Subject: Inspection robot for high-voltage substations

We need a robot that patrols the paved roads of our substations by itself, stops at taught points, and reads meters, switch positions and joint temperatures with a zoom camera and a thermal imager. It replaces night and storm rounds on foot. We will take 150 a year.

It must pass gates 600 mm wide, turn round between walls 1.2 m apart, and stay under 850 mm long, 1.2 m high with the cameras at any angle, and 90 kg. We want at least 1 m/s on the level, ramps of 1 in 5, and slab edges 10 mm high. It must stop short of an open cable trench, stop when it touches somebody, and have an emergency stop button.

The cameras must reach anything on either side of the road, from the ground 1.5 m away to straight overhead. They must come back to a taught view within 0.2 degrees and see through wet windows.

A patrol lasts 8 hours between charges, at 100 W on average from a 24 V supply. Our docks are built already: two flat pads, 36 mm wide on 62 mm centres, 255 mm above the road. The robot may park 15 mm out of line. It lives outdoors from -20 to +40 °C, in damp heat and driven rain (IP54).

The works cost should stay near 15,000 euros, with no more than 60,000 euros of tooling in all. Our works has sheet-metal, machining, welding, painting and assembly shops. Foundries of every usual kind, plastics and rubber moulders, printers, gear cutters, spring makers and board assemblers are all within reach.

# The design

## What the road asks of the wheels

I budget 70 kg, but adding up the pieces gives about 80 kg, so all loads use 80. I take 15 degrees as the design slope, because 1 in 5 is only 11.3. Each of two driven wheels, 240 mm across, then needs 80 × 9.81 × sin 15° × 0.12 / 2 = 12.2 N m.

Turning between walls 1.2 m apart rules out car steering. Four driven wheels that skid round would work, but with a wheelbase of 400 mm and a friction of 0.8 the scrub is 0.8 × 785 N × 0.2 m = 126 N m. That is about 17 N m at each of four wheels, and two more drives to buy. I choose two driven wheels in front, steered by their speed difference, and two swivel castors behind. Turning about the middle of its axle, the robot sweeps a circle of about 1,015 mm.

Four wheels on a stiff frame would leave one in the air. The castors therefore hang under a steel beam that rocks 3 degrees each way on a bushed pin. With the castors 260 mm apart, this follows a difference of 13.6 mm.

## Drives that must not tip the robot

Each wheel has a bought 24 V, 200 W motor with a 30:1 planetary reducer, brake and encoder: 0.64 × 30 × 0.8 = 15 N m continuous, 30 peak, and 1.2 m/s. Climbing a 10 mm edge from rest takes 285 N × 0.048 m = 13.7 N m. A steel axle in two 6005 bearings carries the wheel, so its load stays off the reducer. The outer bearing sees 285 × 36.5 / 20 = 520 N at rest.

The centre of mass lies an estimated 109 mm behind the axle and 328 mm high, so the castors lift when braking reaches 9.81 × 109 / 328 = 3.3 m/s². The drivers stop at 1.5 m/s² on the level, and never brake with more than 14 N m a wheel. The spring brakes are set to give 14.3 N m at the wheel, which holds 15 degrees and, with the head level, stays below the 15.1 N m that would lift the castors there. That margin rests on estimates, and a head folded toward the nose uses it up, as it moves the centre of mass 7.7 / 785 = 10 mm forward. The controller must therefore keep the head level on the move, and the centre of mass and the brakes' torque are to be measured before release. Steel in the rear beam and rear bumper keeps weight low and aft. Two rollers under the nose catch a pitch at 17 degrees.

## Trenches and people

Two laser sensors look at the wheel tracks 685 mm ahead of the axle. A stop from 1.2 m/s takes 60 mm of delay and 1.2² / (2 × 1.5) = 480 mm of braking.

A bumper soft enough for a full-speed stop would need half a metre of travel. Instead, ultrasonic sensors hold the robot to a creep speed of 0.2 m/s near anything ahead. From that speed it stops in 18 mm on the level, delays included, and the sprung bumper has 25. At full travel its two springs push with about 76 N.

Down a ramp of 1 in 5, braking with 14 N m a wheel leaves 28 / 0.12 - 154 = 79 N to stop 80 kg, or 1 m/s², and a stop from 0.2 m/s would take nearly all of the 25 mm. Beyond 5 degrees of slope the creep speed is therefore 0.1 m/s, which takes 0.1² / (2 × 1) = 5 mm of braking and 3 of delay. Backing, and the swing of the corners in a turn on the spot, keep to the same limits.

The stop button makes the wheels ramp down. One second later a contactor cuts every drive and the brakes close. The computer and cameras stay on.

## A steel tub under a moulded skin

The frame is a folded tub of 3 mm steel with welded cross walls and a tail shelf. A frame of aluminium profiles would need a separate floor and wheel-arch liners; the tub is all three. Laser and press brake need no tooling.

An injection mould for a body 695 mm long would exceed the tooling budget by itself, and hand-laid laminate costs labour on each of 150 bodies. The shell is therefore rotation-moulded in PA6, 4 mm thick, and its openings are routed. PA6 swells in damp heat, by 1.1 % at worst. Over the 412 mm between front and rear mounts that is 4.5 mm, so the shell slides on steel bushes in slots. Those at the front give 4.6 mm, so the first shells' swelling is to be measured, and the slots routed longer if it is more. Foam rims seal it to the floor.

## Aiming the cameras

The head could tilt about its own middle, which needs little torque. Its tail must then swing clear above the pan housing, which raises the head, and the tilt drive needs a sealed box of its own. I put the tilt axis inside the pan housing, so that both drives share one box and the head folds down behind it to look up. The price is weight above the axis: an estimated 7.7 N m, to be confirmed by weighing.

Both axes use the same drive: a NEMA 17 stepper, a 2.5:1 belt and a 50:1 worm. For tilt, 0.25 N m × 125 × 0.4 gives 12 N m; pan, which runs faster, has 7. The worm's lead angle of 4 degrees locks it at rest, so neither axis has a brake; whether it creeps under road shocks is to be tested. Play at the wheel is 0.05 mm on a radius of 31.25, or 0.09 degrees, and magnetic encoders read the output axes directly.

Pan turns endlessly on a fixed hollow spindle, with a slip ring in its bore. The housings are investment castings in A356, machined only where parts fit. Die-casting tools for ten such castings would not fit the budget.

The two windows sit 102 mm apart behind one wiper. Its blade sweeps radii of 28 to 94 mm, and the windows lie between 34 and 90. The germanium is hard-coated to bear it.

## Power and the dock

The patrol takes 100 W × 8 h = 800 Wh. A 25.6 V, 40 Ah lithium iron phosphate pack holds 1,024 Wh and sits low behind the axle.

The pack must not be charged below freezing. It is bought with an 80 W heater film, which the dock feeds, and a lock on charging below 5 °C. To get there from -20 °C, its 10.6 kg take about 10.6 × 1 kJ × 25 = 265 kJ. Its surface of 0.23 m² then loses some 0.23 × 10 × 25 = 58 W, so 80 W are enough, and take about 1.6 hours. The film goes on holding the pack above 5 °C while it charges; without it, the pack would cool by a degree in 10.6 kJ / 58 W, or three minutes.

A push rod moves two sprung, silver-plated copper contacts out of the tail, 67 mm beyond the bumper. Each is 22 mm across. With the robot 15 mm out of line they still overlap the pads by 14 mm, and they cannot bridge the 26 mm between pads.

## Cables

One hybrid cable climbs the column to a plug under the neck, with a loop long enough to connect it before the unit is lowered. Past the slip ring, the head's harness runs through the hollow tilt shaft and up a groove in the left arm, so no loop hangs outside.

## Assembly and service

The tub gets its seals, drives, castors, bumper, charging slide and electronics tray first. The shell is fitted out on the bench and lowered over it. The mast follows, then the pan unit on three screws reached from outside, then the head. The battery goes in from below, before the hatches are closed. Three hatches give access, and the wheel brakes are released by hand through the front one.

## Check against the brief

- **Patrol and readings:** not shown. The scanner, computer and cameras are drawn; the software that finds the way, stops at taught points and reads the instruments is to be written and tried on site.
- **Size:** met as drawn. It is 504 mm wide and about 750 long, which leaves at most 96 and 100 mm for the pressure-sensitive edges still to come. It stands 999 mm high with the head level and 1,053 at the worst tilt.
- **Turning:** met, at about 1,015 mm. The rear bumper's edge will add twice its depth, and 185 mm are free.
- **Mass:** met on an estimate of 80 kg, 10 over my own budget; to be weighed.
- **Speed:** met by calculation, at 1.2 m/s on the level. Downhill it slows, to 0.3 m/s beyond 10 degrees.
- **Ramps:** met by calculation for torque. Uphill the driven tyres need a friction of 0.36, so wet and frosty ramps are to be tested.
- **Slab edges:** met for one wheel or castor at a time. Both driven wheels together climb from rest only with a friction of 0.44, to be tested in the wet. Edges under a driven wheel and the opposite castor together ask 3.5 degrees of the beam, and one wheel loses load for a moment. This stays open: the shelf's flanges, which stop the beam at 3 degrees, must be cut higher.
- **Trench:** met by calculation straight ahead, 540 mm against 685. Missed in bends, where the wheels leave the beams' line, and in reverse and when turning on the spot, where nothing looks for trenches. More laser sensors must watch the ground that any wheel crosses then, far enough ahead for a stop; their number and aim are to be worked out.
- **Touch:** missed in reverse, as the rear bumper has no switch, and when turning on the spot, as the front bumper feels no push from the side. Both bumpers are as wide as the fenders; at 412 and 444 mm they would leave 46 and 30 mm of each fender to strike first. Ahead it is to be tested: a push on the front bumper's very end jams it if friction in its 130 mm guides reaches 130 / (2 × 252) = 0.26. The fenders, the front bumper's ends and the whole rear bumper need a pressure-sensitive edge that, once tripped, still gives by more than their stop from creep speed takes. Its profile, its seats, its leads and its inputs to the safety relay are to be worked out.
- **Emergency stop:** to be tested.
- **Camera reach:** met. At 40 degrees down the view meets the ground 1.1 m from the pan axis, and it tilts 90 degrees up. The mast hides a low wedge straight behind.
- **Return to view:** to be tested. Near level, the head's weight does not take up the play.
- **Wet windows:** to be tested; the blade's sweep covers both windows.
- **Eight hours at 100 W, 24 V:** met by calculation in mild weather, with 78 % of the pack. To be tested at -20 °C, where the pack gives less.
- **Dock:** met on the drawing, but to be checked again with the rear bumper's edge, whose depth comes off the contacts' reach of 67 mm.
- **Weather:** rain, dust and heat to be tested. Charging in frost is met by calculation, as the pack is warmed first. How long a charge then takes is to be tested at -20 °C, where the heater draws half of the 6 A that the contacts carry.
- **Cost:** not costed, and nor is the tooling. Both must be added up from quotes before release, the tooling with the shell's mould, the castings' dies and the tools for the collar and bumper cover. Folded sheet, the rotation-moulded shell, investment castings and one drive for both axes serve it.

The battery is also awkward to change: the robot must stand on trestles, where it could fall or the pack could drop. Each site therefore gets a kit: trestles that clamp the rear bumper and a bar through the tub, and a lifting table that carries the pack before its screws come out. The largest folded sheets need their edges brushed by hand.

The model that follows doesn't have the further laser sensors and the pressure-sensitive edges yet. Release waits until both are made and tested, and the first battery waits for the trestles and table.

design.py (build123d, millimetres) builds the pieces and their assembly, and ends with product, the parts list, where each made piece names the folder of its shop programs. Its other words: bodies: what moves as one, the first standing still; joins: how the copies of a body hold; joints: a tree, each at 0 in the pose drawn; stops: copies that meet at the end of a range; couples: gears, screws, belts and cables; followers: pushed along until they touch; rolls: how it runs on the floor; springs: their two ends; cables: drawn only; order: each copy with the way it comes from, and how far; show: about six seconds of the product at work; along: threaded on before the wire is fixed; yearly: how many are made in a year; spec: the ratings, loads, sizes and flows of such a product; drives: what moves each axis; tools: tool points with their payload; tolerances: datums, sizes and fits that matter, by piece. Part 1 of 7:

FILE: design.py
"""Substation patrol robot: two driven wheels, two castors, and a pan-tilt camera head with a wiper."""

from functools import cache, partial
from math import acos, asin, atan, atan2, cos, degrees, hypot, pi, radians, sin, tan
from typing import NamedTuple

from build123d import *


SIDES = (-1, 1)
DOWN = (Align.CENTER, Align.CENTER, Align.MAX)
CUT = Mode.SUBTRACT

# ---------------------------------------------------------------- sizes: body (the robot faces -y; the drive axle lies at y = 0)
BODY_HALF, NOSE_Y, TAIL_Y, DECK_Z = 195, -265, 430, 515
WALL = 4
KNEE_Z, KNEE_R, SLOPE = 268, 90, 33  # the nose rises upright to its knee, then leans back
BROW_Y = NOSE_Y + (DECK_Z - KNEE_Z) * tan(radians(SLOPE))
BROW_R, EDGE_R, BOSS_BLEND = 55, 22, 3
HAUNCH_Y, HAUNCH_Z = 238, 345  # the flanks fall from the deck to the tail
MOULD_FLOOR, FENDER_FLOOR = 94, 114  # the moulding's floor, which is routed away
SKIRT_NOSE, SKIRT_MID, SKIRT_TAIL = 202, 146, 178  # heights of the lower edge
SKIRT_STEPS = (-197, 100)
# Damp and heat let the shell grow by 1.1 % over the metal, and frost shrinks it by 0.3 %. The mast's foot holds its deck; it slides on bushes
# in level slots at the front and upright slots at the rear. Each slot: y and z of its screw, its way
SHELL_SLOTS = [((-187, 172), (1, 0), (-1.5, 4.5)), ((225, 189), (0, 1), (-1, 3.5))]
SHELL_BUSH, SWELL_HOLE = (9, WALL + 0.2, 20, 1.6), 19  # shank, its length, flange, its thickness; the holes round the mast's sleeves and the rear spacers
REAR_DECK_HALF, REAR_DECK_Y, REAR_DECK_Z, REAR_DECK_R = 166, 420, 495, 16
FENDER_R, FENDER_HALF, FENDER_EDGE_R, FENDER_BLEND, ARCH_R = 132, 252, 7, 8, 124
COLLAR_Y, COLLAR_W, COLLAR_L = 37, 176, 244
PLINTH_Z, PLINTH_EDGE_R, PLINTH_BLEND, NECK_HOLE = 545, 6, 13, 120
SPINE_R, SPINE_FALL, SPINE_START = 70, 17, (150, 538)  # the ridge behind the collar
BAND_H, BAND_W, BAND_PROUD, TONGUE_W, TONGUE_DROP = 9, 9, 2.5, 46, 17
COLLAR_TOP, COLLAR_R, COLLAR_WALL = 586, 22, 3.5
COLLAR_FOOT = PLINTH_Z + BAND_H + 0.1  # on a line of glue
LAMP_XY, LAMP_Z, LAMP_BOSS_D = (152, -75), 527, 52
EYE_Y, EYE_Z, EYE_BOSS_D = -128, 494, 38
GRILLE_YZ, GRILLE_D, GRILLE_SLOTS, GRILLE_PITCH, GRILLE_SLOT = (-14, 404), 92, 11, 8, 4
GRILLE_RING, GRILLE_HOLES, GRILLE_RING_T = 100, 82.5, 6  # 92 mm fan pattern
LOUVRE_T, LOUVRE_BLADE = 10, 2  # behind the fan's grille; its blades rise inward at 45 degrees
PANEL_HOLE, BUTTON_HOLE = 16.2, 22.3
BUTTON_X, BUTTON_Z = 118, 430  # stop button and main switch
STUB_XY = (93, 350)
WHIP_XYZ, WHIP_L = (-209, -181, 290), 160
WHIP_BLOCK, WHIP_EDGE_R = (28, 36, 66), 1.5
CHARGE_PORT = (96, 36)

HATCH_T, HATCH_GAP, FRAME_T, SIDE_FRAME_T, FRAME_LAP = 2, 1.5, 3, 4, 6.5
SEAL_W, SIDE_LIP, OPENING_R = 6, 30, 10
# Foam seals: free and fitted thickness
HATCH_SEAL, DECK_SEAL, COLLAR_SEAL, HOUSING_SEAL, BATTERY_PAD = (3, WALL - HATCH_T), (3, 2), (6, 4), (2, 1.3), (6, 4)
HATCH_HALF, HATCH_BOTTOM, HATCH_TOP, HATCH_R = 166, 210, 241, 20  # the top is measured up the slope from the knee
FRONT_FRAME_OPENING, SONAR_NOTCH = (133, 226, 226), 32  # half width, bottom, top
CLEAT, CLEAT_Z, CLEATS_UP = (12, 8, 20), 231, (100, 215)  # lap on the frame, thickness, length
NAME_PLATE, NAME_PLATE_UP = (158, 94, 1), 74
SONARS = [(121, 52), (126, 198)]  # across, and up the slope
SONAR_BOSS_D, SONAR_SLEEVE_D, SONAR_PROUD, SONAR_BACK = 27, 20, 10, 14
PULL_SIZE, PULL_DEEP, FRONT_PULL, SIDE_PULL = (88, 48), 18, 194, (156, 428)
SIDE_HATCH = [(58, 486, 18), (58, 352, 40), (200, 222, 18), (400, 222, 18), (400, 333, 30), (227, 486, 30)]
HATCH_SLOT, HATCH_WASHER = 12, (5.3, 15, 1)  # the side frames move 3 at most under their hatches

MAST_FOOT, MAST_FOOT_EDGE, MAST_Y = (160, 100, 24), 8, 352
# The mast's legs stand close together, in line with the neck.
MAST_LEG, MAST_LEG_X, MAST_FLOOR_Z = (25, 80, 3), 22, 645
MAST_CABLE, MAST_CABLE_HOLE = (MAST_LEG_X, MAST_Y - 8), 16  # an RJ45 plug passes
GLAND, GLAND_PITCH, GLAND_BOSS = (20, 16, 6), 1.5, (22, 10)  # across flats, height and thread of a gland M16; its boss stands above the drains
MAST_LEADS = ((-2, 5), (3, 3))  # place across the gland and diameter of the scanner's two cables
MAST_HALF, MAST_FRONT, MAST_REAR, MAST_WALL, MAST_FLOOR = 65, 310, 420, 3, 6
MAST_WINDOW, MAST_TOP, SCANNER_Y = (728, 775), 805, 380
MAST_SIDE_SCREW_Z, LEG_SIDE_HOLES = (681, 751), [(30, 41), (30, 91)]  # the holes lie behind a leg's middle and above its foot

# ---------------------------------------------------------------- sizes: chassis
SHEET = 3
TUB_HALF, TUB_Y, TUB_Z, TUB_EAR = 174, (-180, 240), (70, 205), (-208, 158)
BULKHEAD_TOP, BULKHEAD_FLANGE = 288, 40
LINER_R, CARRY_HOLE = 141, (-150, 112, 22)  # wheel arch liners; y, z and diameter of the holes for a carrying bar
SHELF_Z, SHELF_HALF, SHELF_END, TAIL_PLATE_T = 218, 165, 415, 6
SHELF_RIB, DOUBLER = (31, 37), (84, 64, 5)  # the ribs' inner faces and depth; the plate over the pivot fork
NOSE_FLOOR = (170, -252, 1.5, 20)  # half width, front edge, thickness, flange
FLOOR_SEAL, FLANK_SEAL, PORT_SEAL = (10, 3, 12), (23, 14), (116, 50, 16)  # thickness, squeeze and lap; free thickness and width; size
INTAKE_D, INTAKE_XZ, INTAKE_MAT, INTAKE_COVER = 80, (98, 150), (90, 6), (97, 9)
TOP_PLATE_T, TOP_PLATE_HALF, TOP_PLATE_WAIST, TOP_PLATE_TAIL = 6, 156, 110, (76, 396)
TOP_PLATE_Z = REAR_DECK_Z - WALL - DECK_SEAL[1]
POST_D, POST_THREAD = 20, 16
LONG_POSTS = [(s * 145, y) for s in SIDES for y in (-80, 150)]
SHORT_POSTS = [(s * 68, 302) for s in SIDES]
SPACER_D, SPACER_L = 14, BODY_HALF - WALL - TUB_HALF
BUFFER, BUFFER_STUD = 15, 10  # rubber mounts 15 x 15, M4
TRAY_HALF, TRAY_Y, TRAY_LIP, TRAY_T = 128, (-175, 282), 20, 4
TRAY_Z = BULKHEAD_TOP + BUFFER + TRAY_T
TRAY_MOUNTS = [(s * 108, y) for s in SIDES for y in (-162, 262)]
BATTERY, BATTERY_Y, STRAP_Y, STRAP_W, STRAP_T = (250, 180, 165), 137, (100, 184), 40, 2
BATTERY_Z, BATTERY_PLAY, CRADLE_HALF, CRADLE_LIP = TUB_Z[0], 1, 160, 22
BATTERY_DATA_X = 48  # the socket of its management board
POWER_BOARD, POWER_BOARD_XY, BOARD_T, BOARD_LIFT, BOARD_EDGE = (140, 90), (-50, 10), 1.6, 10, 5

BOARD_R, BOARD_HOLE, PLUG_H = 3, 3.2, 11
POWER_PLUGS = {"charger": (-46, -35), "battery": (-16, -35), "drives": (44, -35), **{name: (14 * k - 49, 37) for k, name in enumerate(("key", "contactor", "motors", "head", "fan", "computer", "12 V", "5 V"))}, "safety": (-63, 18), "sensors": (62, -6)}

AXLE_Z = 120
TYRE_W, RIM_D, RIM_LIP_D, RIM_Z, SPOKES = 52, 172, 186, (20, 75), 5  # rim and axle are measured outward from the tub's wall
HUB_Z, HUB_D, HUB_RECESS, HUB_PILOT, HUB_PCD = (61, 67, 73), 78, 66, 30, 48
AXLE_D, AXLE_BORE, AXLE_KEY = 25, 14, 5
AXLE_BEARING, AXLE_BEARING_Z = (25, 47, 12), (5, 25)  # 6005
AXLE_SEAT_D, AXLE_SEAT_BAND = AXLE_D + 0.01, 0.008  # tight, plus or minus the band: the inner rings turn under the load
HOUSING_D, HOUSING_FLANGE, HOUSING_L, DRIVE_PCD, REDUCER_PILOT = 58, (88, 10), 47, 74, 50
DRIVE_UNIT = (55, 52, 27, 16)  # lengths of reducer, motor, brake and encoder
BRAKE_LEVER = 100

CASTOR_X, CASTOR_Y, CASTOR_H, CASTOR_D, CASTOR_TRAIL, CASTOR_HOLES = 130, 360, 155, 125, 38, (80, 60)
BEAM, PIVOT_Z, PIVOT_D, ROCK = (364, 90, 12), 185, 12, 3
PIVOT_BLOCK, FORK_T, FORK_W = (50, 50, 34), 6, 60
FORK_INSIDE = PIVOT_BLOCK[1] + 2.4
ROLLER, ROLLER_XY, ROLLER_PIN, ROLLER_FLAT = (50, 20), (60, -146), (12, 60), 1
BEAM_TOP = CASTOR_H + BEAM[2] - PIVOT_Z
ROCK_STOP_Z = PIVOT_Z + SHELF_HALF * tan(radians(ROCK)) + BEAM_TOP / cos(radians(ROCK))

BUMPER_HALF, BUMPER_Y, BUMPER_Z, BUMPER_R, BUMPER_EDGE = FENDER_HALF, (-290, -260, -224), (141, 200), 22, 6  # both bumpers cover the fenders
BUMPER_TRAVEL, ROD_X, ROD_Z, ROD_D, ROD_COLLAR, ROD_THREAD = 25, 112, 172, 12, 16, 14
BUMPER_BAR, GUIDE_BLOCK, STOP_DISC = (336, 12, 30), (32, 130, -28, 12), (34, 3)
BUMPER_SPRING = (21, 1.5, 9, 105)  # outside, wire, active coils, free length
REAR_BUMPER_HALF, REAR_BUMPER_Z, REAR_BUMPER_T, REAR_BUMPER_WING, REAR_BUMPER_R = FENDER_HALF, (183, 213), 20, 385, 25
REAR_BUMPER_Y = SHELF_END + TAIL_PLATE_T + SPACER_L
GUARD_HALF, GUARD_Y, GUARD_Z, GUARD_T, GUARD_NOTCH = 139, -236, (80, 132, 160), 2, (-42, -15)
GUARD_WINDOW = (140, 16)
# A laser beam under each end of the bumper meets the ground in the middle of a wheel's track, 685 ahead of the axle.
PIT_XZ, PIT_REACH, PIT_DIP, PIT_TOE = (163, 115), 30, 13.5, 6
PIT_SENSOR, PIT_HOLES, PIT_BRACKET = (21, 32, 12), 25.4, (23, 44, 42)  # the bracket's foot, leg and height
FLOOR_CABLE_X, FLOOR_CABLE_HOLE = 148, 10
SWITCH_HINGE, SWITCH_LEVER, SWITCH_SLOPES = (-8.6, 7.6, 3.2), (16, 0.3, 3.6), (3.4, 12.5)  # held down, and free; it trips at 5 degrees and bottoms at 2

SLIDE_Z, SLIDE_TRAVEL = 255, 100
CARRIER, CARRIER_NOSE, CARRIER_WALL, NOSE_T = (88, 146, 28), 416, 4, (9, 22)  # the nose's thickness at the switches and at the contacts
GUIDE, GUIDE_Y, GUIDE_CAP_T, GUIDE_MOUNT_X = (136, 44, 36), 392, 6, 58
BLADE, BLADE_STEM, BLADE_PITCH, BLADE_TRAVEL = (22, 5), 8, 62, 4  # on pads 36 wide they dock 20 to either side, and can't bridge
CONTACT_SPRING, SPRING_POCKET = (11, 1, 4.5, 20), (11.5, 10)  # outside, wire, active coils, free length: 12 to 19 N
DOCK_SWITCH_X, SLIDE_PLAY = 11, 0.2
PUSH_ROD_Y, PUSH_ROD_D, PUSH_ROD_Z = (248, 400), 9, 257  # 152 between the eyes, as sold

# ---------------------------------------------------------------- sizes: pan-tilt unit (measured from where its two axes cross)
PAN_Y, TILT_Z, TILT_RANGE = 42, 790, (-90, 40)  # minus looks up
BASE_D, BASE_Z = (128, 144), (COLLAR_TOP + COLLAR_SEAL[1], 598, 614)
BASE_SKIRT, BASE_GRIP, BASE_FIT = 13, 4, 0.06  # the base is a cap on the column: its depth, its wall under the screws, and the play
COLUMN, COLUMN_PCD, COLUMN_TOP, COLUMN_GAP = (114, 14), 100, BASE_Z[0] + BASE_SKIRT, 2
FOOT_D, FOOT_Z, FOOT_PCD, NECK_D, NECK_Z = 80, (-179, -173), 64, 48, -154
FOOT_O_RING, FOOT_GLAND = (75, 2), 1.5
SPINDLE_BORE, SPINDLE_TOP, SEAL_LAND = 16, -70, 40
PAN_HALF, PAN_CHAMFER, PAN_WALL, PAN_COVER_WALL = 88, 10, 4, 3
PAN_FRONT, PAN_REAR, PAN_BOTTOM, PAN_TOP = -72, 61, -145, 48
PAN_OUTLINE = [(PAN_FRONT, PAN_BOTTOM, 12), (PAN_REAR, PAN_BOTTOM, 12), (PAN_REAR, PAN_TOP, 38), (-40, PAN_TOP, 25), (PAN_FRONT, -48, 25)]
FRONT_SEAM, SEAM_LEAN, REAR_SEAM, JOINT_GAP = -62, 10, 42, HOUSING_SEAL[1]
RAIL_R, STOP_PAD_D = 5.5, 7  # round the covers' screws
PAN_RAILS = [(s * x, z) for s in SIDES for x, z in ((68, -128), (76, 29))]
PAN_LABEL, HEAD_POCKET = (92, 48, -92), 8.5
PAN_BEARING, PAN_BEARING_Z, PAN_BOSS_D, PAN_BOSS_TOP = (35, 55, 10), (-137, -119), 78, -106  # 6907
PAN_PRELOAD, PAN_SPACER_BAND = 0.15, 0.02  # the inner spacer is this much the shorter: the spindle's nut closes the gap and preloads both bearings
PAN_CAP, PAN_CAP_GAP = (73, 4), 0.4  # the cap's flange stands clear, so that its screws clamp both outer rings
PAN_CAP_O_RING, TILT_CAP_O_RING, CAP_GLAND = (53, 1), (37, 1), (0.75, 1.5)  # they seal the bearing caps to the housing; their grooves' depth and width
TILT_BEARING, TILT_PAD_X, TILT_PAD_D, TILT_CAP = (25, 37, 7), 79, 64, (54, 8)  # 6805
TILT_FACE_X = PAN_HALF - 0.5  # the caps' seats are milled
WAVE_WASHER = (33, 36.6, 0.4, 2)  # bore, outside, thickness, fitted height: it preloads the tilt bearings from the right
TILT_BEARING_X = (TILT_PAD_X, TILT_PAD_X - WAVE_WASHER[3])
TILT_SHAFT_BORE, TILT_BORE_END, CABLE_SLOT_X = 12, 32, 18
MODULE, WHEEL_TEETH, WORM_PITCH_D, BACKLASH = 1.25, 50, 17.5, 0.05  # single-start worm, 50 : 1, with 0.09 degrees of play
LEAD = pi * MODULE
CENTRES = (MODULE * WHEEL_TEETH + WORM_PITCH_D) / 2
WHEEL_FACE, WHEEL_HUB, WHEEL_BORE, WHEEL_KEY = 12, (40, 12), 30, (8, 7, 20)
PAN_WHEEL_Z, TILT_WHEEL_X = -91, -64
WORM_BLOCK, WORM_BEARING, WORM_L, WORM_END = (31, -60, -27, 15), (8, 22, 7), 24, 55  # 608
WORM_SHIM = (15, 21, 0.5)  # DIN 988; each is chosen 0 to 0.05 thicker than the worm's end play without it, so that the motor plate preloads both bearings
PAN_DOWEL, TILT_DOWEL, DOWEL_REACH, DOWEL_FIT = (4, 40), (4, 16), 7, 0.01
BLOCK_SEAT, SEAT_STOCK = (6.5, 21, -50), 0.5  # the milled lands under each worm block: from and to across, and where the tilt drive's ends
PULLEY_TEETH, BELT_PITCH, BELT_W, BELT_CENTRES, PULLEY_X = (16, 40), 2, 10, 39.25, 35  # 2.5 : 1, belt of 68 teeth
STEPPER, STEPPER_HOLES = (42.3, 48), 31  # NEMA 17
RING, READER_R, READER_POSTS, TILT_RING_X = (36, 7), 44, (60, 25), 48
HEAD_BOARD, HEAD_BOARD_Z = (76, 66), -87
HEAD_PLUGS = {"base": (-21, 27), "base data": (-6.5, 27), "head data": (7, 27), "head": (19, 27), "pan motor": (-32, 13), "tilt motor": (-32, -10), "pan encoder": (-18, -27), "tilt encoder": (0, -27)}
ARM_X, ARM_T, ARM_KEY = 98, 12, (6, 6, 10)
STOP_PIN, STOP_PIN_SEAT, STOP_R, STOP_GROOVE = (5, 12), 6, 21.5, (6, 4)  # a pin in a blind hole of each tilt cap runs in a groove of the arm
NECK_PLUG, NECK_THREAD, PLUG_HOLE = (27, 80), (23, -14, -26), 30  # M23 x 1 circular connector
HARNESS_PLUG, HARNESS_PLUG_Z, CABLE_ROOM = (6.5, 12), (16, 28, 33), (16, 56)  # the room's width and top
COVER_SEAL, ARM_GROMMET = (1, 0.8), (12, 10, 8)  # the cable cover's gasket, free and fitted, and the grommet that shuts the arm's groove

# ---------------------------------------------------------------- sizes: camera head (same origin)
HEAD_HALF, HEAD_Z, HEAD_R, HEAD_WALL = 112, (65, 192), 10, 3.5
FACE_Y, BEZEL_Y, HEAD_END, HEAD_TAIL, FACE_T = -142, -120, 105, (116, 135), 5
ARM_OUTLINE = [(-46, HEAD_Z[0] - 0.3, 3), (-34, -5, 40), (-58, -128, 8), (38, -128, 14), (56, -108, 14), (52, 0, 60), (46, HEAD_Z[0] - 0.3, 3)]
ARM_PAD, ARM_COVER_T = (-12, 30), (9, 3)  # centre and radius of the cover's round end; thickness left and right
ARM_TAIL_HOLES = [(18, -68), (18, -110)]
HEAD_LUG, HEAD_CABLE_X, HEAD_CABLE_HOLE, HARNESS_D = (9, 40, 20), -102.5, 7, 3.5
HEAD_RAILS = [(s * x, z) for s in SIDES for x, z in ((88, 73), (103, 183))]
BEZEL_BOSSES = [(s * x, z) for s in SIDES for x, z in ((32, 183.5), (103.5, 100))]
WIPER_Z, ARCH, FACEPLATE_T = 83, (95, 27), 2
WINDOW_X, WINDOW_Z, WINDOW_D = 51, 118, 55
SPOT_X, SPOT_Z, SPOT_D = 85, 169, 36
POD_Y, POD_D, POD_L, POD_TIP, POD_FACE, POD_RING_T, POD_WEB = -92, 84, 127, (48, 6), 49, 8, 72
POD_SEAL, POD_O_RING, POD_GLAND, POD_SPIGOT = (1, 0.8), (78, 1.5), (80.3, 2.1), 7  # gasket free and fitted; the O-ring and its seat
POD_X = HEAD_HALF + POD_SEAL[1] + POD_D / 2
POD_WAIST, POD_TAIL_D = 52, 54  # it narrows toward the housing behind its waist
SHIELD_Z, SHIELD_Y, SHIELD_T, SHIELD_VENTS = (176, 196, 209), (-160, -148, 138), 2.5, (13, 13, 8)
SHIELD_REAR_CORNER = 128  # the rear corners stand back, so that they pass the mast when the head looks up
SLED_Z, SLED, SLED_Y = HEAD_RAILS[0][1] + RAIL_R, (190, 200, 4), -10
SLED_GAP, SLED_GAPS = 28, ((FACE_Y, -30), (10, 60))  # a notch for the wiper's motor and a way for the microphone's lead
WIPER_SWING, WIPER_SHAFT_D, WIPER_HUB = 180, 5, 13
COUPLING, WIPER_PLATE_Y, WIPER_MOTOR_L = (4, 12, 15), -109, 62  # the coupling's bore, outside and length
RUBBER_H, HOLDER_H, WIPER_SET = 3.5, 4, 0.8  # the wiper blade as sold, and how far the windows lift it against its leaf
BLADE_SPAN, WIPER_BUSH, WIPER_ARM = (28, 94), (10, 14, 3, 13.7), (23, RUBBER_H + HOLDER_H - WIPER_SET, 12)  # arm: length, and height of the leaf's seat and of the hub
WIPER_LEAF, BLADE_BOSS, WIPER_STUD = (10, 6, 0.8), 11, (4, 4.5)  # leaf: where it begins, width, thickness
STUD_RELIEF = (2.9, 1.5)  # DIN 76-B
LEAD_IN, HUB_LEAD, POD_LEAD, WIPER_LEAD, CAP_LEAD = 20, 1.5, 0.9, 0.8, 0.9  # ISO 3601-2: the angle and the lengths of the tapers that ease the O-rings in
WIPER_BOSS_L, LIP_BEND = 13, 0.5
MIC_X, MIC_Y, MIC_D = -65, -95, 9.7

# ---------------------------------------------------------------- sizes: standard parts
PITCH = {2: 0.4, 3: 0.5, 4: 0.7, 5: 0.8, 6: 1, 8: 1.25}
CLEARANCE = {2: 2.4, 3: 3.4, 4: 4.5, 5: 5.5, 6: 6.6, 8: 9}
WASHER, STOP_WASHER = (6.4, 12, 1.6), (4.3, 12, 1)  # ISO 7089 M6 and ISO 7093 M4
RIVET_NUT = (7, 10, 14.5, 5.5)  # M5: shank, head, length under the head, length of thread
LUG = (4.3, 8, 0.8, 16)  # ring terminal M4: hole, ring, thickness, reach
CLINCH = {5: (6.4, 8.7, 2), 6: (8.7, 11, 4)}  # shank, body, height
LOCK_NUT = {3: (5.5, 2.4, 4), 4: (7, 3.2, 5)}  # ISO 10511: across flats, thread, height
CAP, BUTTON, SUNK, HEX, GRUB = "ISO4762", "ISO7380", "ISO10642", "ISO4017", "ISO4026"
HEADS = {  # across, high, key
    CAP: {2: (3.8, 2, 1.5), 3: (5.5, 3, 2.5), 4: (7, 4, 3), 5: (8.5, 5, 4), 6: (10, 6, 5), 8: (13, 8, 6)},
    BUTTON: {3: (5.7, 1.65, 2), 4: (7.6, 2.2, 2.5), 5: (9.5, 2.75, 3), 6: (10.5, 3.3, 4)},
    SUNK: {3: (6.72, 1.86, 2), 4: (8.96, 2.48, 2.5), 5: (11.2, 3.1, 3), 6: (13.44, 3.72, 4)},
    HEX: {8: (13, 5.3, 0)},
    GRUB: {3: (0, 0, 1.5), 5: (0, 0, 2.5)},
}


# ---------------------------------------------------------------- modelling helpers
def facing(point, way, x_dir=None):
    """A place at `point` whose z axis looks along `way`."""
    return Location(Plane(point, x_dir or ((0, 1, 0) if abs(way[0]) > 0.9 else (1, 0, 0)), way))


def on_circle(d, count, z, start=0):
    return [Pos(d / 2 * cos(radians(a)), d / 2 * sin(radians(a)), z) for a in (start + 360 * k / count for k in range(count))]


def block(x0, x1, y0, y1, z0, z1, mode=Mode.ADD):
    with Locations(((x0 + x1) / 2, (y0 + y1) / 2, (z0 + z1) / 2)):
        return Box(abs(x1 - x0), abs(y1 - y0), abs(z1 - z0), mode=mode)


def rod(d, z0, z1, mode=Mode.ADD):
    with Locations((0, 0, (z0 + z1) / 2)):
        return Cylinder(d / 2, abs(z1 - z0), mode=mode)


def rounded_polygon(corners):
    """A sketch through corners (x, y, radius)."""
    if sum(a[0] * b[1] - a[1] * b[0] for a, b in zip(corners, corners[1:] + corners[:1])) < 0:
        corners = corners[::-1]
    with BuildSketch(mode=Mode.PRIVATE) as outline:
        Polygon(*[c[:2] for c in corners], align=None)
        for x, y, r in corners:
            if r:
                fillet(outline.vertices().sort_by_distance((x, y, 0))[0], r)
    return outline.sketch


def lobed(*circles):
    """The outline that a band takes round circles (x, y, radius), given anticlockwise."""
    with BuildSketch(mode=Mode.PRIVATE) as outline:
        corners = []
        for (x0, y0, r0), (x1, y1, r1) in zip(circles, circles[1:] + circles[:1]):
            along = Vector(x1 - x0, y1 - y0)
            out = along.normalized().rotate(Axis.Z, -degrees(acos((r0 - r1) / along.length)))
            corners += [Vector(x0, y0) + out * r0, Vector(x1, y1) + out * r1]
        with BuildLine():
            for k in range(0, len(corners), 2):
                straight = Line(corners[k], corners[k + 1])
                TangentArc(corners[k + 1], corners[(k + 2) % len(corners)], tangent=straight % 1)
        make_face()
    return outline.sketch


def bent(path, t, r=None):
    """The section of sheet, t thick to the left of a path, with bends of inside radius r."""
    r, points = r or t, [Vector(*p) for p in path]
    ways = [(b - a).normalized() for a, b in zip(points, points[1:])]
    left = [Vector(-w.Y, w.X) * t for w in ways]
    turns = [a.cross(b).Z > 0 for a, b in zip(ways, ways[1:])]
    other = [points[0] + left[0], *(p + (a + b) / (1 + a.dot(b) / t**2) for p, a, b in zip(points[1:], left, left[1:])), points[-1] + left[-1]]
    near = [(p.X, p.Y, radius) for p, radius in zip(points, [0, *(r + t * turn for turn in turns), 0])]
    far = [(p.X, p.Y, radius) for p, radius in zip(other, [0, *(r + t * (not turn) for turn in turns), 0])]
    return rounded_polygon(near + far[::-1])


def chamfered(profile):
    """Corners (diameter, z) or (diameter, z, chamfer) as plain points (radius, z)."""
    points, out = [Vector(c[0] / 2, c[1]) for c in profile], []
    for k, (corner, p) in enumerate(zip(profile, points)):
        size = corner[2] if len(corner) > 2 else 0
        out += [p + (points[j % len(points)] - p).normalized() * size for j in (k - 1, k + 1)] if size else [p]
    return [(round(p.X, 4), round(p.Y, 4)) for p in out]


def flare(length):
    """How much a lead-in of this length changes a diameter."""
    return 2 * length * tan(radians(LEAD_IN))


def turned(profile, mode=Mode.ADD):
    """Revolves a profile of corners (diameter, z[, chamfer]) about z."""
    return revolve(Plane.XZ * rounded_polygon([(r, z, 0) for r, z in chamfered(profile)]), Axis.Z, mode=mode)


def sleeve(bore, outside, length, edge=0.3):
    return [(bore, 0, edge), (outside, 0, edge), (outside, length, edge), (bore, length, edge)]


def lead_in(d, mouth, length, opens=1):
    """Tapers the mouth of an O-ring's seat that opens upward (1) or downward (-1)."""
    turned([(0, mouth - opens * length), (d, mouth - opens * length), (d + flare(length), mouth), (0, mouth)], CUT)


def turned_piece(profile):
    with BuildPart() as piece:
        turned(profile)
    return piece.part


class Screws(NamedTuple):
    """A set of like screws: the seats of their heads, repeated in each frame."""

    standard: str
    d: float
    length: float
    seats: list
    frames: tuple = (Pos(),)

    @property
    def places(self):
        return [frame * seat for frame in self.frames for seat in self.seats]

    def seen_from(self, frame):
        """The same screws in the coordinates of a piece that stands at `frame`."""
        return self._replace(seats=[frame.inverse() * place for place in self.places], frames=(Pos(),))


def clear_for(screws, depth=None, sunk=0, start=0):
    """Clearance holes under the heads, with countersinks, or with counterbores `sunk` deep."""
    across, high, _ = HEADS[screws.standard][screws.d]
    with Locations(*screws.seats):
        rod(CLEARANCE[screws.d], 0.5 - start, -(depth or screws.length), CUT)
        if screws.standard == SUNK and not start:
            Cone(screws.d / 2, across / 2, high, align=DOWN, mode=CUT)
        if sunk:
            rod(round(across + 1), 0, sunk, CUT)


def holes_at(places, d, depth):
    with Locations(*places):
        rod(d, 0, -depth, CUT)


def tap_for(screws, grip, depth, blind=True):
    """Tapped holes that begin `grip` under the heads; a blind one is drilled three pitches deeper."""
    with Locations(*screws.seats):
        rod(screws.d, 0.5 - grip, -grip - depth, CUT)
        if blind:
            rod(screws.d - PITCH[screws.d], -grip, -grip - depth - 3 * PITCH[screws.d], CUT)


# ---------------------------------------------------------------- frames that several pieces share
X, Y, Z = (1, 0, 0), (0, 1, 0), (0, 0, 1)
LEFT, FRONT, BELOW = (-1, 0, 0), (0, -1, 0), (0, 0, -1)
SLOPE_WAY = (0, -cos(radians(SLOPE)), sin(radians(SLOPE)))
SLOPE_PLANE = Plane((0, NOSE_Y, KNEE_Z), X, SLOPE_WAY)
FLANKS = [facing((s * BODY_HALF, 0, 0), (s, 0, 0), (0, s, 0)) for s in SIDES]
SONAR_FRAMES = [facing(SLOPE_PLANE.from_local_coords((s * x, up, 0)), FRONT) for s in SIDES for x, up in SONARS]
PULL_FRAMES = [Location(SLOPE_PLANE) * Pos(0, FRONT_PULL), *(flank * Pos(s * SIDE_PULL[0], SIDE_PULL[1]) for s, flank in zip(SIDES, FLANKS))]
LOUVRE_FRAME = facing((BODY_HALF - WALL, *GRILLE_YZ), LEFT, FRONT)
GRILLE_FRAMES = [facing((WALL - BODY_HALF, *GRILLE_YZ), X), LOUVRE_FRAME * Pos(0, LOUVRE_T, LOUVRE_T)]
INTAKE_FRAMES = [facing((s * INTAKE_XZ[0], TUB_Y[1], INTAKE_XZ[1]), Y) for s in SIDES]
CARRY_FRAMES = [facing((s * TUB_HALF, *CARRY_HOLE[:2]), (s, 0, 0)) for s in SIDES]
FLOOR_GROMMETS = [Pos(k * FLOOR_CABLE_X, (GUARD_Y + TUB_Y[0]) / 2, TUB_Z[1]) for k in (-1, 1, 0)]
PIT_BRACKETS = [Pos(s * PIT_XZ[0], TUB_Y[0], PIT_XZ[1]) * Rot(0, 90 - 90 * s, 0) for s in SIDES]
PIT_SEATS = [Rot(0, 0, PIT_TOE) * facing((0, -PIT_REACH, 0), X, FRONT) * Rot(0, 0, s * PIT_DIP) for s in SIDES]  # x along the beam
PIT_FRAMES = [bracket * seat for bracket, seat in zip(PIT_BRACKETS, PIT_SEATS)]
BUTTON_FRAMES = [facing((s * BUTTON_X, REAR_DECK_Y, BUTTON_Z), Y) for s in SIDES]
STUB_FRAMES = [Pos(s * STUB_XY[0], STUB_XY[1], REAR_DECK_Z) for s in SIDES]
LAMP_FRAME, EYE_FRAME = Pos(*LAMP_XY, LAMP_Z), facing((0, EYE_Y, EYE_Z), FRONT)
DRIVE_FRAMES = [facing((s * TUB_HALF, 0, AXLE_Z), (s, 0, 0), Z) for s in SIDES]
BEAM_FRAME = Pos(0, CASTOR_Y, PIVOT_Z)
CASTOR_FRAMES = [Pos(s * CASTOR_X, CASTOR_Y, CASTOR_H) for s in SIDES]
ROLLER_FRAMES = [facing((s * ROLLER_XY[0], ROLLER_XY[1], TUB_Z[0] + ROLLER_FLAT - ROLLER_PIN[0] / 2), X, Z) for s in SIDES]
GUIDE_FRAMES = [Pos(s * ROD_X, TUB_Y[0] + SHEET, ROD_Z) for s in SIDES]
SWITCH_SEAT = Pos(0, GUIDE_BLOCK[1] - SWITCH_HINGE[1] - SWITCH_LEVER[0] * sin(radians(SWITCH_SLOPES[0])) - SWITCH_LEVER[1] / 2, GUIDE_BLOCK[3])
ROD_FRAMES = [facing((s * ROD_X, BUMPER_Y[1], ROD_Z), Y) for s in SIDES]
ROD_L = TUB_Y[0] + SHEET + GUIDE_BLOCK[1] - BUMPER_Y[1]
BLADE_FRAMES = [facing((s * BLADE_PITCH / 2, CARRIER_NOSE, SLIDE_Z), Y) for s in SIDES]
DOCK_SWITCH_FRAMES = [facing((s * DOCK_SWITCH_X, CARRIER_NOSE + BLADE[1] - 0.5, SLIDE_Z), Y) for s in SIDES]  # they sense the dock when it has pressed the contacts in by 2.5
HOME_SWITCH_FRAME = facing((CARRIER[0] / 2 + 1, GUIDE_Y - 13, SLIDE_Z), LEFT)
GUIDE_MOUNTS = [Pos(s * GUIDE_MOUNT_X, GUIDE_Y, SHELF_Z) for s in SIDES]
TRAY_BUFFERS = [Pos(x, y, BULKHEAD_TOP) for x, y in TRAY_MOUNTS]
POWER_FRAME = Pos(*POWER_BOARD_XY, TRAY_Z + BOARD_LIFT)
TURRET = Pos(0, PAN_Y, TILT_Z)
SEAM_PLANE = Plane((0, FRONT_SEAM, PAN_BOTTOM), X, (0, -cos(radians(SEAM_LEAN)), sin(radians(SEAM_LEAN))))
GEAR_SEATS = [Pos(0, 0, PAN_WHEEL_Z), facing((TILT_WHEEL_X, 0, 0), X, Y)]  # z along the wheel's axis, x along the worm, which lies at -y
GEAR_FRAMES = [TURRET * seat for seat in GEAR_SEATS]
WORM_AXIS, MOTOR_AXIS = facing((0, -CENTRES, 0), X, Y), facing((WORM_BLOCK[0], -CENTRES, BELT_CENTRES), X, Y)
TILT_ENDS = [facing((s * TILT_FACE_X, 0, 0), (s, 0, 0)) for s in SIDES]
READER_SEATS = [Pos(0, 0, PAN_BOTTOM + PAN_WALL + READER_POSTS[0]), facing((PAN_HALF - PAN_WALL - READER_POSTS[1], 0, 0), LEFT, BELOW)]
HEAD_BOARD_SEAT = facing((PAN_HALF - PAN_WALL - BOARD_LIFT, 0, HEAD_BOARD_Z), LEFT, FRONT)
POD_SEATS = [facing((s * POD_X, POD_Y, WINDOW_Z), FRONT, (s, 0, 0)) for s in SIDES]
POD_FRAMES = [TURRET * seat for seat in POD_SEATS]
FACE = facing((0, FACE_Y, 0), FRONT)  # x across the face, y up it, z out of it
WIPER_SEAT = FACE * Pos(0, WIPER_Z)
WINDOW_SEATS = [FACE * Pos(s * WINDOW_X, WINDOW_Z) for s in SIDES]
SPOT_SEATS = [FACE * Pos(s * SPOT_X, SPOT_Z) for s in SIDES]
COUPLING_Z = -WIPER_BUSH[3] - 0.1
COUPLING_SEAT = WIPER_SEAT * Pos(0, 0, COUPLING_Z - COUPLING[2])
WIPER_MOTOR_SEAT = facing((0, WIPER_PLATE_Y, WIPER_Z), FRONT)
SLED_TOP = SLED_Z + SLED[2]
# Bought boxes on the tray and the sled: centre, size, and their two or four ears
UNITS = {
    "Wheel driver": ([(-83, -98), (83, -98)], (76, 86, 34)),
    "Motion controller": ([(0, -104)], (78, 100, 26)),
    "Drive contactor": ([(55, 10)], (40, 56, 48)),
    "Inertial unit": ([(102, 10)], (36, 36, 20)),
    "Wireless bridge": ([(-69, 96)], (100, 50, 28)),
    "Network switch": ([(52, 96)], (134, 50, 26)),
    "Computer": ([(-14, 202)], (180, 110, 58)),
    "Safety relay": ([(99, 190)], (40, 80, 50)),
    "Video encoder": ([(50, 20)], (60, 64, 22)),
    "Head heater": ([(-50, 45)], (50, 40, 36)),
}
HEAD_UNITS, EAR, EAR_T = ("Video encoder", "Head heater"), 12, 2


def unit_frames(name):
    return [TURRET * Pos(x, y, SLED_TOP) if name in HEAD_UNITS else Pos(x, y, TRAY_Z) for x, y in UNITS[name][0]]


def unit_ears(name):
    width, length, _ = UNITS[name][1]
    return [Pos(x, s * (length + EAR) / 2, EAR_T) for s in SIDES for x in ((-width / 2 + 10, width / 2 - 10) if width > 70 else (0,))]


def board_corners(size):
    return [(sx * (size[0] / 2 - BOARD_EDGE), sy * (size[1] / 2 - BOARD_EDGE)) for sx in SIDES for sy in SIDES]


# ---------------------------------------------------------------- screws
# All go in with thread locker, which also seals those that pass from outside into a housing; it is not drawn
FRONT_HATCH_SCREWS = Screws(BUTTON, 5, 20, [seat for s in SIDES for seat in (facing((s * 143, NOSE_Y, 237), FRONT), Location(SLOPE_PLANE) * Pos(s * 150, 214))])
SIDE_HATCH_HOLES = [(220, 468), (76, 468), (207, 240), (382, 240)]
SIDE_HATCH_SEATS = [facing((s * BODY_HALF, y, z), (s, 0, 0)) for s in SIDES for y, z in SIDE_HATCH_HOLES]
SIDE_HATCH_SCREWS = Screws(BUTTON, 5, 20, [seat * Pos(0, 0, HATCH_WASHER[2]) for seat in SIDE_HATCH_SEATS])
SHELL_MOUNTS = [facing((s * BODY_HALF, y, z), (s, 0, 0)) for s in SIDES for (y, z), _, _ in SHELL_SLOTS]
SHELL_SCREWS = Screws(BUTTON, 6, 30, [mount * Pos(0, 0, SHELL_BUSH[1] + SHELL_BUSH[3] - WALL) for mount in SHELL_MOUNTS])
WHIP_SCREWS = Screws(BUTTON, 4, 16, [facing((WALL - BODY_HALF, WHIP_XYZ[1] + 6, WHIP_XYZ[2] - down), X) for down in (36, 54)])
GRILLE_SCREWS = Screws(BUTTON, 4, 8, [Pos(sx * GRILLE_HOLES / 2, sy * GRILLE_HOLES / 2, GRILLE_RING_T + 3) for sx in SIDES for sy in SIDES], GRILLE_FRAMES)
INTAKE_SCREWS = Screws(BUTTON, 4, 12, [Pos(p.position.X, p.position.Y, INTAKE_COVER[1]) for p in GRILLE_SCREWS.seats], INTAKE_FRAMES)
MAST_GRIP = 13
MAST_SCREWS = Screws(CAP, 6, 25, [Pos(s * 62, y, REAR_DECK_Z + MAST_GRIP) for s in SIDES for y in (MAST_Y - 22, MAST_Y + 30)])
LEG_HOLES = [(s * MAST_LEG_X, MAST_Y + k * 28) for s in SIDES for k in SIDES]
LEG_FOOT_SCREWS = Screws(CAP, 6, 30, [facing((x, y, REAR_DECK_Z + 7), BELOW) for x, y in LEG_HOLES])
LEG_HEAD_SCREWS = Screws(SUNK, 6, 20, [Pos(x, y, MAST_FLOOR_Z + MAST_FLOOR) for x, y in LEG_HOLES])
SCANNER_SCREWS = Screws(BUTTON, 4, 12, [facing((s * 24, SCANNER_Y + 24, MAST_FLOOR_Z), BELOW) for s in SIDES])
MAST_PLATE_SCREWS = Screws(BUTTON, 4, 8, [facing((s * 50, MAST_FRONT - 2, z), FRONT) for s in SIDES for z in (MAST_FLOOR_Z + 22, MAST_WINDOW[1] - 24)])
MAST_CAP_SCREWS = Screws(BUTTON, 4, 10, [facing((s * MAST_HALF, MAST_FRONT + 20, z), (s, 0, 0)) for s in SIDES for z in MAST_SIDE_SCREW_Z])
POST_FOOT_SCREWS = Screws(BUTTON, 6, 16, [*(facing((x, y, TUB_Z[0]), BELOW) for x, y in LONG_POSTS), *(facing((x, y, SHELF_Z - SHEET), BELOW) for x, y in SHORT_POSTS)])
POST_HEAD_SCREWS = Screws(SUNK, 6, 20, [Pos(x, y, TOP_PLATE_Z) for x, y in LONG_POSTS + SHORT_POSTS])
COLUMN_SCREWS = Screws(CAP, 6, 20, [Pos(0, PAN_Y, 0) * p * Rot(180, 0, 0) for p in on_circle(COLUMN_PCD, 4, TOP_PLATE_Z - TOP_PLATE_T)])
# Driven level, from outside, under the base's rim: they free the whole pan-tilt unit
BASE_SCREWS = Screws(CAP, 6, 16, [facing((0, 0, COLUMN_TOP - BASE_SKIRT / 2), out) * Pos(0, 0, COLUMN[0] / 2 + BASE_GRIP) for out in (LEFT, Y, X)], [Pos(0, PAN_Y, 0)])
CRADLE_SCREWS = Screws(BUTTON, 6, 12, [facing((sx * (CRADLE_HALF - 12), BATTERY_Y + sy * 76, BATTERY_Z - SHEET), BELOW) for sx in SIDES for sy in SIDES])
UNIT_SCREWS = Screws(BUTTON, 4, 6, [frame * ear for name in UNITS if name not in HEAD_UNITS for frame in unit_frames(name) for ear in unit_ears(name)])
POWER_SCREWS = Screws(CAP, 3, 6, [Pos(x, y, BOARD_T) for x, y in board_corners(POWER_BOARD)], [POWER_FRAME])
POWER_FEET = [POWER_FRAME * Pos(x, y, -BOARD_LIFT) for x, y in board_corners(POWER_BOARD)]
POWER_FOOT_SCREWS = Screws(BUTTON, 3, 8, [foot * facing((0, 0, -TRAY_T), BELOW) for foot in POWER_FEET])
DRIVE_SCREWS = Screws(CAP, 6, 25, on_circle(DRIVE_PCD, 4, HOUSING_FLANGE[1], 45), DRIVE_FRAMES)
WHEEL_SCREWS = Screws(CAP, 6, 12, on_circle(HUB_PCD, SPOKES, HUB_Z[1], 180), DRIVE_FRAMES)
CASTOR_SCREWS = Screws(CAP, 8, 16, [facing((sx * CASTOR_HOLES[0] / 2, sy * CASTOR_HOLES[1] / 2, -SHEET), BELOW) for sx in SIDES for sy in SIDES], CASTOR_FRAMES)
BEAM_SCREWS = Screws(CAP, 6, 25, [facing((sx * 17, sy * 16, CASTOR_H - PIVOT_Z), BELOW) for sx in SIDES for sy in SIDES], [BEAM_FRAME])
FORK_SCREWS = Screws(BUTTON, 6, 16, [Pos(sx * 20, sy * 13, SHELF_Z + DOUBLER[2] - PIVOT_Z) for sx in SIDES for sy in SIDES], [BEAM_FRAME])
ROLLER_SCREWS = Screws(CAP, 5, 12, [facing((ROLLER_PIN[0] / 2 - ROLLER_FLAT + SHEET, 0, s * 22), X) for s in SIDES], ROLLER_FRAMES)
BUMPER_SCREWS = Screws(CAP, 6, 20, [facing((s * 153, BUMPER_Y[0] + 7, ROD_Z), FRONT) for s in SIDES])
ROD_SCREWS = Screws(SUNK, 6, 20, [facing((s * ROD_X, BUMPER_Y[1] - BUMPER_BAR[1], ROD_Z), FRONT) for s in SIDES])
DISC_SCREWS = Screws(BUTTON, 6, 12, [Pos(0, 0, ROD_L + STOP_DISC[1])], ROD_FRAMES)
GUIDE_SCREWS = Screws(CAP, 4, 16, [facing((s * 8, -SHEET, -20), FRONT) for s in SIDES], GUIDE_FRAMES)
SWITCH_SCREWS = Screws(CAP, 2, 12, [SWITCH_SEAT * Pos(s * 4.75, 0, 6.4) for s in SIDES], GUIDE_FRAMES)
REAR_BUMPER_SCREWS = Screws(BUTTON, 6, 45, [facing((s * 120, REAR_BUMPER_Y + REAR_BUMPER_T, sum(REAR_BUMPER_Z) / 2), Y) for s in SIDES])
GUARD_SCREWS = Screws(BUTTON, 5, 8, [facing((s * 75, TUB_Y[0] - GUARD_T, GUARD_Z[2] - 12), FRONT) for s in SIDES])
FLOOR_SCREWS = Screws(BUTTON, 5, 8, [facing((k * 140, TUB_Y[0] - NOSE_FLOOR[2], TUB_Z[1] - 12.5), FRONT) for k in (-1, 0, 1)])
PIT_BRACKET_SCREWS = Screws(BUTTON, 5, 8, [facing((8 - PIT_BRACKET[0], -GUARD_T, s * 12.5), FRONT) for s in SIDES], PIT_BRACKETS)
PIT_SCREWS = Screws(BUTTON, 3, 8, [facing((0, s * PIT_HOLES / 2, -GUARD_T), BELOW) for s in SIDES], PIT_FRAMES)
BULKHEAD_NUTS = [facing((p.position.X, TUB_Y[0] + SHEET, p.position.Z), Y) for screws in (GUARD_SCREWS, FLOOR_SCREWS, PIT_BRACKET_SCREWS) for p in screws.places]
TRACK_SCREWS = Screws(BUTTON, 4, 8, [facing((s * 85, (GUARD_Y + TUB_Y[0]) / 2, GUARD_Z[0]), BELOW) for s in SIDES])
SLIDE_SCREWS = Screws(CAP, 4, 16, [Pos(0, 0, BUFFER + GUIDE[2] + GUIDE_CAP_T)], GUIDE_MOUNTS)
BLADE_SCREWS = Screws(CAP, 4, 8, [facing((0, 0, -NOSE_T[1] - STOP_WASHER[2] - LUG[2]), BELOW)], BLADE_FRAMES)
TARGET_SCREWS = Screws(SUNK, 3, 8, [HOME_SWITCH_FRAME * Pos(0, 0, 1 + SLIDE_PLAY) * Rot(180, 0, 0)])  # the home switch senses its steel head
EYE_SCREWS = Screws(CAP, 4, 20, [Pos(0, y, PUSH_ROD_Z + PUSH_ROD_D / 2) for y in PUSH_ROD_Y])
ANCHOR_SCREWS = Screws(BUTTON, 4, 12, [facing((0, PUSH_ROD_Y[0], SHELF_Z - SHEET), BELOW)])

# Driven from below on the bench, before the unit goes onto the column; a gripper or open spanner holds each nut from the side
FOOT_BOLTS = Screws(CAP, 8, 25, [p * Rot(180, 0, 0) for p in on_circle(FOOT_PCD, 4, COLUMN_TOP - TILT_Z, 45)], [TURRET])
PAN_CAP_SCREWS = Screws(SUNK, 3, 12, [p * Rot(180, 0, 0) for p in on_circle(FOOT_PCD, 4, PAN_BOTTOM, 45)], [TURRET])  # the driver passes the foot's holes
TILT_CAP_SCREWS = Screws(CAP, 3, 12, on_circle(45, 4, TILT_CAP[1] - 3.5, 45), [TURRET * end for end in TILT_ENDS])
BLOCK_HOLES, DOWEL_HOLES = [[(s * x, WORM_BLOCK[1] + 4.5) for s in SIDES] for x in (16.5, 10)]
DOWEL_SEATS = [[seat * facing((x, y, DOWEL_REACH - WORM_BLOCK[3]), BELOW) for x, y in DOWEL_HOLES] for seat in GEAR_SEATS]
PAN_BLOCK_SCREWS = Screws(CAP, 4, 45, [facing((x, y, PAN_BOTTOM + 4), BELOW) for x, y in BLOCK_HOLES], [TURRET])

TILT_BLOCK_SCREWS = Screws(CAP, 4, 20, [facing((-PAN_HALF, y, z), LEFT) for y, z in BLOCK_HOLES], [TURRET])
PLATE_SCREWS = Screws(CAP, 3, 10, [facing((WORM_BLOCK[0] + SHEET, y, z), X) for y, z in ((-55.5, -10), (-55.5, 10), (-30.5, -11.5))], GEAR_FRAMES)
STEPPER_SCREWS = Screws(CAP, 3, 6, [MOTOR_AXIS * Pos(sx * STEPPER_HOLES / 2, sy * STEPPER_HOLES / 2, SHEET) for sx in SIDES for sy in SIDES], GEAR_FRAMES)
READER_SCREWS = Screws(CAP, 3, 16, [Pos(READER_R, s * 6, 10) for s in SIDES], [TURRET * seat for seat in READER_SEATS])
HEAD_BOARD_SCREWS = Screws(CAP, 3, 6, [Pos(x, y, BOARD_T) for x, y in board_corners(HEAD_BOARD)], [TURRET * HEAD_BOARD_SEAT])
READER_FEET = [seat * Pos(READER_R, s * 6, -length) for seat, length in zip(READER_SEATS, READER_POSTS) for s in SIDES]
HEAD_BOARD_FEET = [HEAD_BOARD_SEAT * Pos(x, y, -BOARD_LIFT) for x, y in board_corners(HEAD_BOARD)]
STANDOFF_SCREWS = Screws(SUNK, 3, 8, [foot * facing((0, 0, -PAN_WALL), BELOW) for foot in READER_FEET + HEAD_BOARD_FEET], [TURRET])
FRONT_COVER_SCREWS = Screws(CAP, 4, 16, [facing((x, FRONT_SEAM + (z - PAN_BOTTOM) * tan(radians(SEAM_LEAN)) - 8, z), FRONT) for x, z in PAN_RAILS], [TURRET])
REAR_COVER_SCREWS = Screws(CAP, 4, 16, [facing((x, REAR_SEAM + 7, z), Y) for x, z in PAN_RAILS], [TURRET])
HUB_GRUBS = Screws(GRUB, 5, 5, [facing((TILT_WHEEL_X + WHEEL_FACE, -WHEEL_HUB[0] / 2, 0), FRONT)], [TURRET])
ARM_GRUBS = Screws(GRUB, 5, 10, [facing((s * (ARM_X + ARM_T / 2), TILT_BEARING[0] / 2 + 2.5 + 10, 0), Y) for s in SIDES], [TURRET])
ARM_SCREWS = Screws(SUNK, 5, 20, [facing((s * (ARM_X + ARM_T), y, HEAD_Z[0] - 11), (s, 0, 0)) for s in SIDES for y in (-24, 24)], [TURRET])
ARM_COVER_HOLES = [(-34, 55), (34, 55), (0, -31)]
CABLE_COVER_SCREWS = Screws(SUNK, 3, 16, [facing((-ARM_X - ARM_T - ARM_COVER_T[0], y, z), LEFT) for y, z in ARM_COVER_HOLES], [TURRET])
ARM_CAP_SCREWS = Screws(SUNK, 3, 12, [facing((ARM_X + ARM_T + ARM_COVER_T[1], y, z), X) for y, z in ARM_COVER_HOLES], [TURRET])
BEZEL_SCREWS = Screws(CAP, 4, 16, [facing((x, BEZEL_Y + JOINT_GAP + 6, z), Y) for x, z in BEZEL_BOSSES], [TURRET])
HEAD_COVER_SCREWS = Screws(CAP, 4, 16, [facing((x, HEAD_END + 7, z), Y) for x, z in HEAD_RAILS], [TURRET])
SHIELD_SCREWS = Screws(BUTTON, 4, 10, [facing((s * (HEAD_HALF + 0.3 + SHIELD_T), y, 182), (s, 0, 0)) for s in SIDES for y in (-100, 75)], [TURRET])
POD_SCREWS = Screws(CAP, 4, 10, [facing((HEAD_HALF - HEAD_WALL - POD_X, s * y, z), LEFT) for s in SIDES for y, z in ((27, -20), (10, -113))], POD_FRAMES)
POD_TIP_SCREWS = Screws(CAP, 3, 12, [Pos(POD_TIP[0], 0, -3)], POD_FRAMES)
SLED_SCREWS = Screws(BUTTON, 4, 20, [facing((s * HEAD_RAILS[-2][0], y, HEAD_Z[0]), BELOW) for s in SIDES for y in (-85, 70)], [TURRET])
CAMERA_SCREWS = Screws(BUTTON, 4, 10, [facing((s * WINDOW_X, y, SLED_Z), BELOW) for s in SIDES for y in (-80, -50)], [TURRET])
HEAD_UNIT_SCREWS = Screws(BUTTON, 4, 6, [frame * ear for name in HEAD_UNITS for frame in unit_frames(name) for ear in unit_ears(name)])
WIPER_POSTS = [(s * 12, WIPER_Z + 22) for s in SIDES]
WIPER_PLATE_SCREWS = Screws(CAP, 3, 8, [facing((x, WIPER_PLATE_Y, z), Y) for x, z in WIPER_POSTS], [TURRET])
WIPER_MOTOR_SCREWS = Screws(SUNK, 3, 6, [WIPER_MOTOR_SEAT * Pos(s * 8.5, 0, SHEET) for s in SIDES], [TURRET])

COUPLING_GRUBS = Screws(GRUB, 3, 4, [facing((5.5, 0, k * COUPLING[2] / 4), X) for k in (1, 3)], [TURRET * COUPLING_SEAT])
WIPER_GRUBS = Screws(GRUB, 3, 4, [facing((6, 0, WIPER_ARM[1] + 0.5), X)], [TURRET * WIPER_SEAT])
WIPER_LEAF_SCREWS, WIPER_BLADE_SCREWS = [Screws(CAP, 2, 4, [Pos(-r, 0, WIPER_ARM[1] + WIPER_LEAF[2]) for r in radii], [TURRET * WIPER_SEAT]) for radii in ((14, WIPER_ARM[0]), (86, 91))]

# ---------------------------------------------------------------- body shell, hatches and collar
def flank_outline(inset):
    """The body seen from the side, drawn `inset` inside its skin."""
    with BuildSketch(mode=Mode.PRIVATE) as outline:
        add(rounded_polygon([(NOSE_Y, MOULD_FLOOR, EDGE_R + 2), (TAIL_Y, MOULD_FLOOR, EDGE_R + 2), (TAIL_Y, HAUNCH_Z, BROW_R), (HAUNCH_Y, DECK_Z, BROW_R), (BROW_Y, DECK_Z, BROW_R), (NOSE_Y, KNEE_Z, KNEE_R)]))
        if inset:
            offset(amount=-inset)
    return outline.sketch


def side_hatch_outline(grow=0):
    with BuildSketch(mode=Mode.PRIVATE) as outline:
        add(rounded_polygon(SIDE_HATCH))
        if grow:
            offset(amount=grow)
    return outline.sketch


def side_opening(grow=0):
    with BuildSketch(mode=Mode.PRIVATE) as outline:
        add(rounded_polygon([(y, z, 0) for y, z, _ in SIDE_HATCH]))
        offset(amount=grow - SIDE_LIP, kind=Kind.INTERSECTION)
        fillet(outline.vertices(), OPENING_R + grow)
    return outline.sketch


def collar_outline(z, grow=0):
    with BuildSketch(Plane.XY.offset(z), mode=Mode.PRIVATE) as outline:
        with Locations((0, COLLAR_Y)):
            SlotOverall(COLLAR_L + 2 * grow, COLLAR_W + 2 * grow, rotation=90)
    return outline.sketch


@cache
def shell_body(inset):
    """The closed body as it leaves the mould (inset 0), or the room inside it (inset = the wall)."""
    with BuildPart(mode=Mode.PRIVATE) as body:
        extrude(Plane.YZ * flank_outline(inset), amount=BODY_HALF - inset, both=True)
        fillet([e for f in body.faces().filter_by(Axis.X) for e in f.edges()], EDGE_R - inset)
        # the plinth under the collar flares into the deck
        extrude(collar_outline(PLINTH_Z - inset, -inset), amount=-50)
        fillet(body.faces().sort_by(Axis.Z)[-1].edges(), PLINTH_EDGE_R - inset)
        wall = [f for f in body.faces() if PLINTH_Z - 40 < f.bounding_box().min.Z < DECK_Z + 1 and f.bounding_box().max.Z > DECK_Z + 10]
        fillet([e for f in wall for e in f.edges() if e.bounding_box().max.Z < DECK_Z + 1], PLINTH_BLEND + inset)
        with BuildPart() as rear_deck:
            block(inset - REAR_DECK_HALF, REAR_DECK_HALF - inset, HAUNCH_Y - 60, REAR_DECK_Y - inset, KNEE_Z, REAR_DECK_Z - inset)
            fillet(rear_deck.edges(), REAR_DECK_R - inset)
        fillet(body.edges(Select.NEW), BOSS_BLEND + inset)
        with BuildPart():  # spine
            with Locations(facing((0, *SPINE_START), (0, cos(radians(SPINE_FALL)), -sin(radians(SPINE_FALL))))), Locations((0, SPINE_R)):
                rod(2 * (SPINE_R - inset), 0, 85)
            block(-SPINE_R, SPINE_R, 0, TAIL_Y, 0, REAR_DECK_Z, CUT)
        fillet(body.edges(Select.NEW), BOSS_BLEND + inset)
        for side in SIDES:
            with BuildPart() as fender:
                with BuildSketch(Plane.YZ.offset(side * (BODY_HALF - 40))):
                    with Locations((0, AXLE_Z)):
                        Circle(FENDER_R - inset)
                    with Locations((0, FENDER_FLOOR + inset)):
                        Rectangle(2 * FENDER_R, FENDER_R, align=(Align.CENTER, Align.MAX), mode=CUT)
                extrude(amount=side * (FENDER_HALF - inset - BODY_HALF + 40))
                fillet(fender.faces().sort_by(Axis.X)[-(side > 0)].edges().filter_by(GeomType.CIRCLE), FENDER_EDGE_R - inset)
            with BuildPart():  # its blend into the flank
                r, x, blend = FENDER_R - inset, BODY_HALF - inset, FENDER_BLEND + inset
                with BuildSketch(Plane.XY.offset(AXLE_Z)):
                    with Locations((side * (x + blend / 2 - 1), r + blend / 2 - 1)):
                        Rectangle(blend + 2, blend + 2)
                    with Locations((side * (x + blend), r + blend)):
                        Circle(blend, mode=CUT)
                revolve(axis=Axis((0, 0, AXLE_Z), X), revolution_arc=180)
        with BuildPart() as lamp_boss:
            with Locations(LAMP_FRAME):
                rod(LAMP_BOSS_D - 2 * inset, -inset, -60)
            fillet(lamp_boss.edges().sort_by(Axis.Z)[-1], 2)
        fillet(body.edges(Select.NEW), BOSS_BLEND + inset)
        with BuildSketch(Plane.XZ.offset(-EYE_Y - inset)):  # the forward camera's boss
            with Locations((0, EYE_Z)):
                Circle(EYE_BOSS_D / 2 - inset)
                Rectangle(EYE_BOSS_D - 2 * inset, EYE_BOSS_D / 2, align=(Align.CENTER, Align.MAX))
        extrude(amount=-42)
        fillet(body.edges(Select.NEW), BOSS_BLEND + inset)
        fillet(body.faces().filter_by(Axis.Y).sort_by(Axis.Z)[-1].edges().sort_by(Axis.Z)[-1], 2)
    return body.part
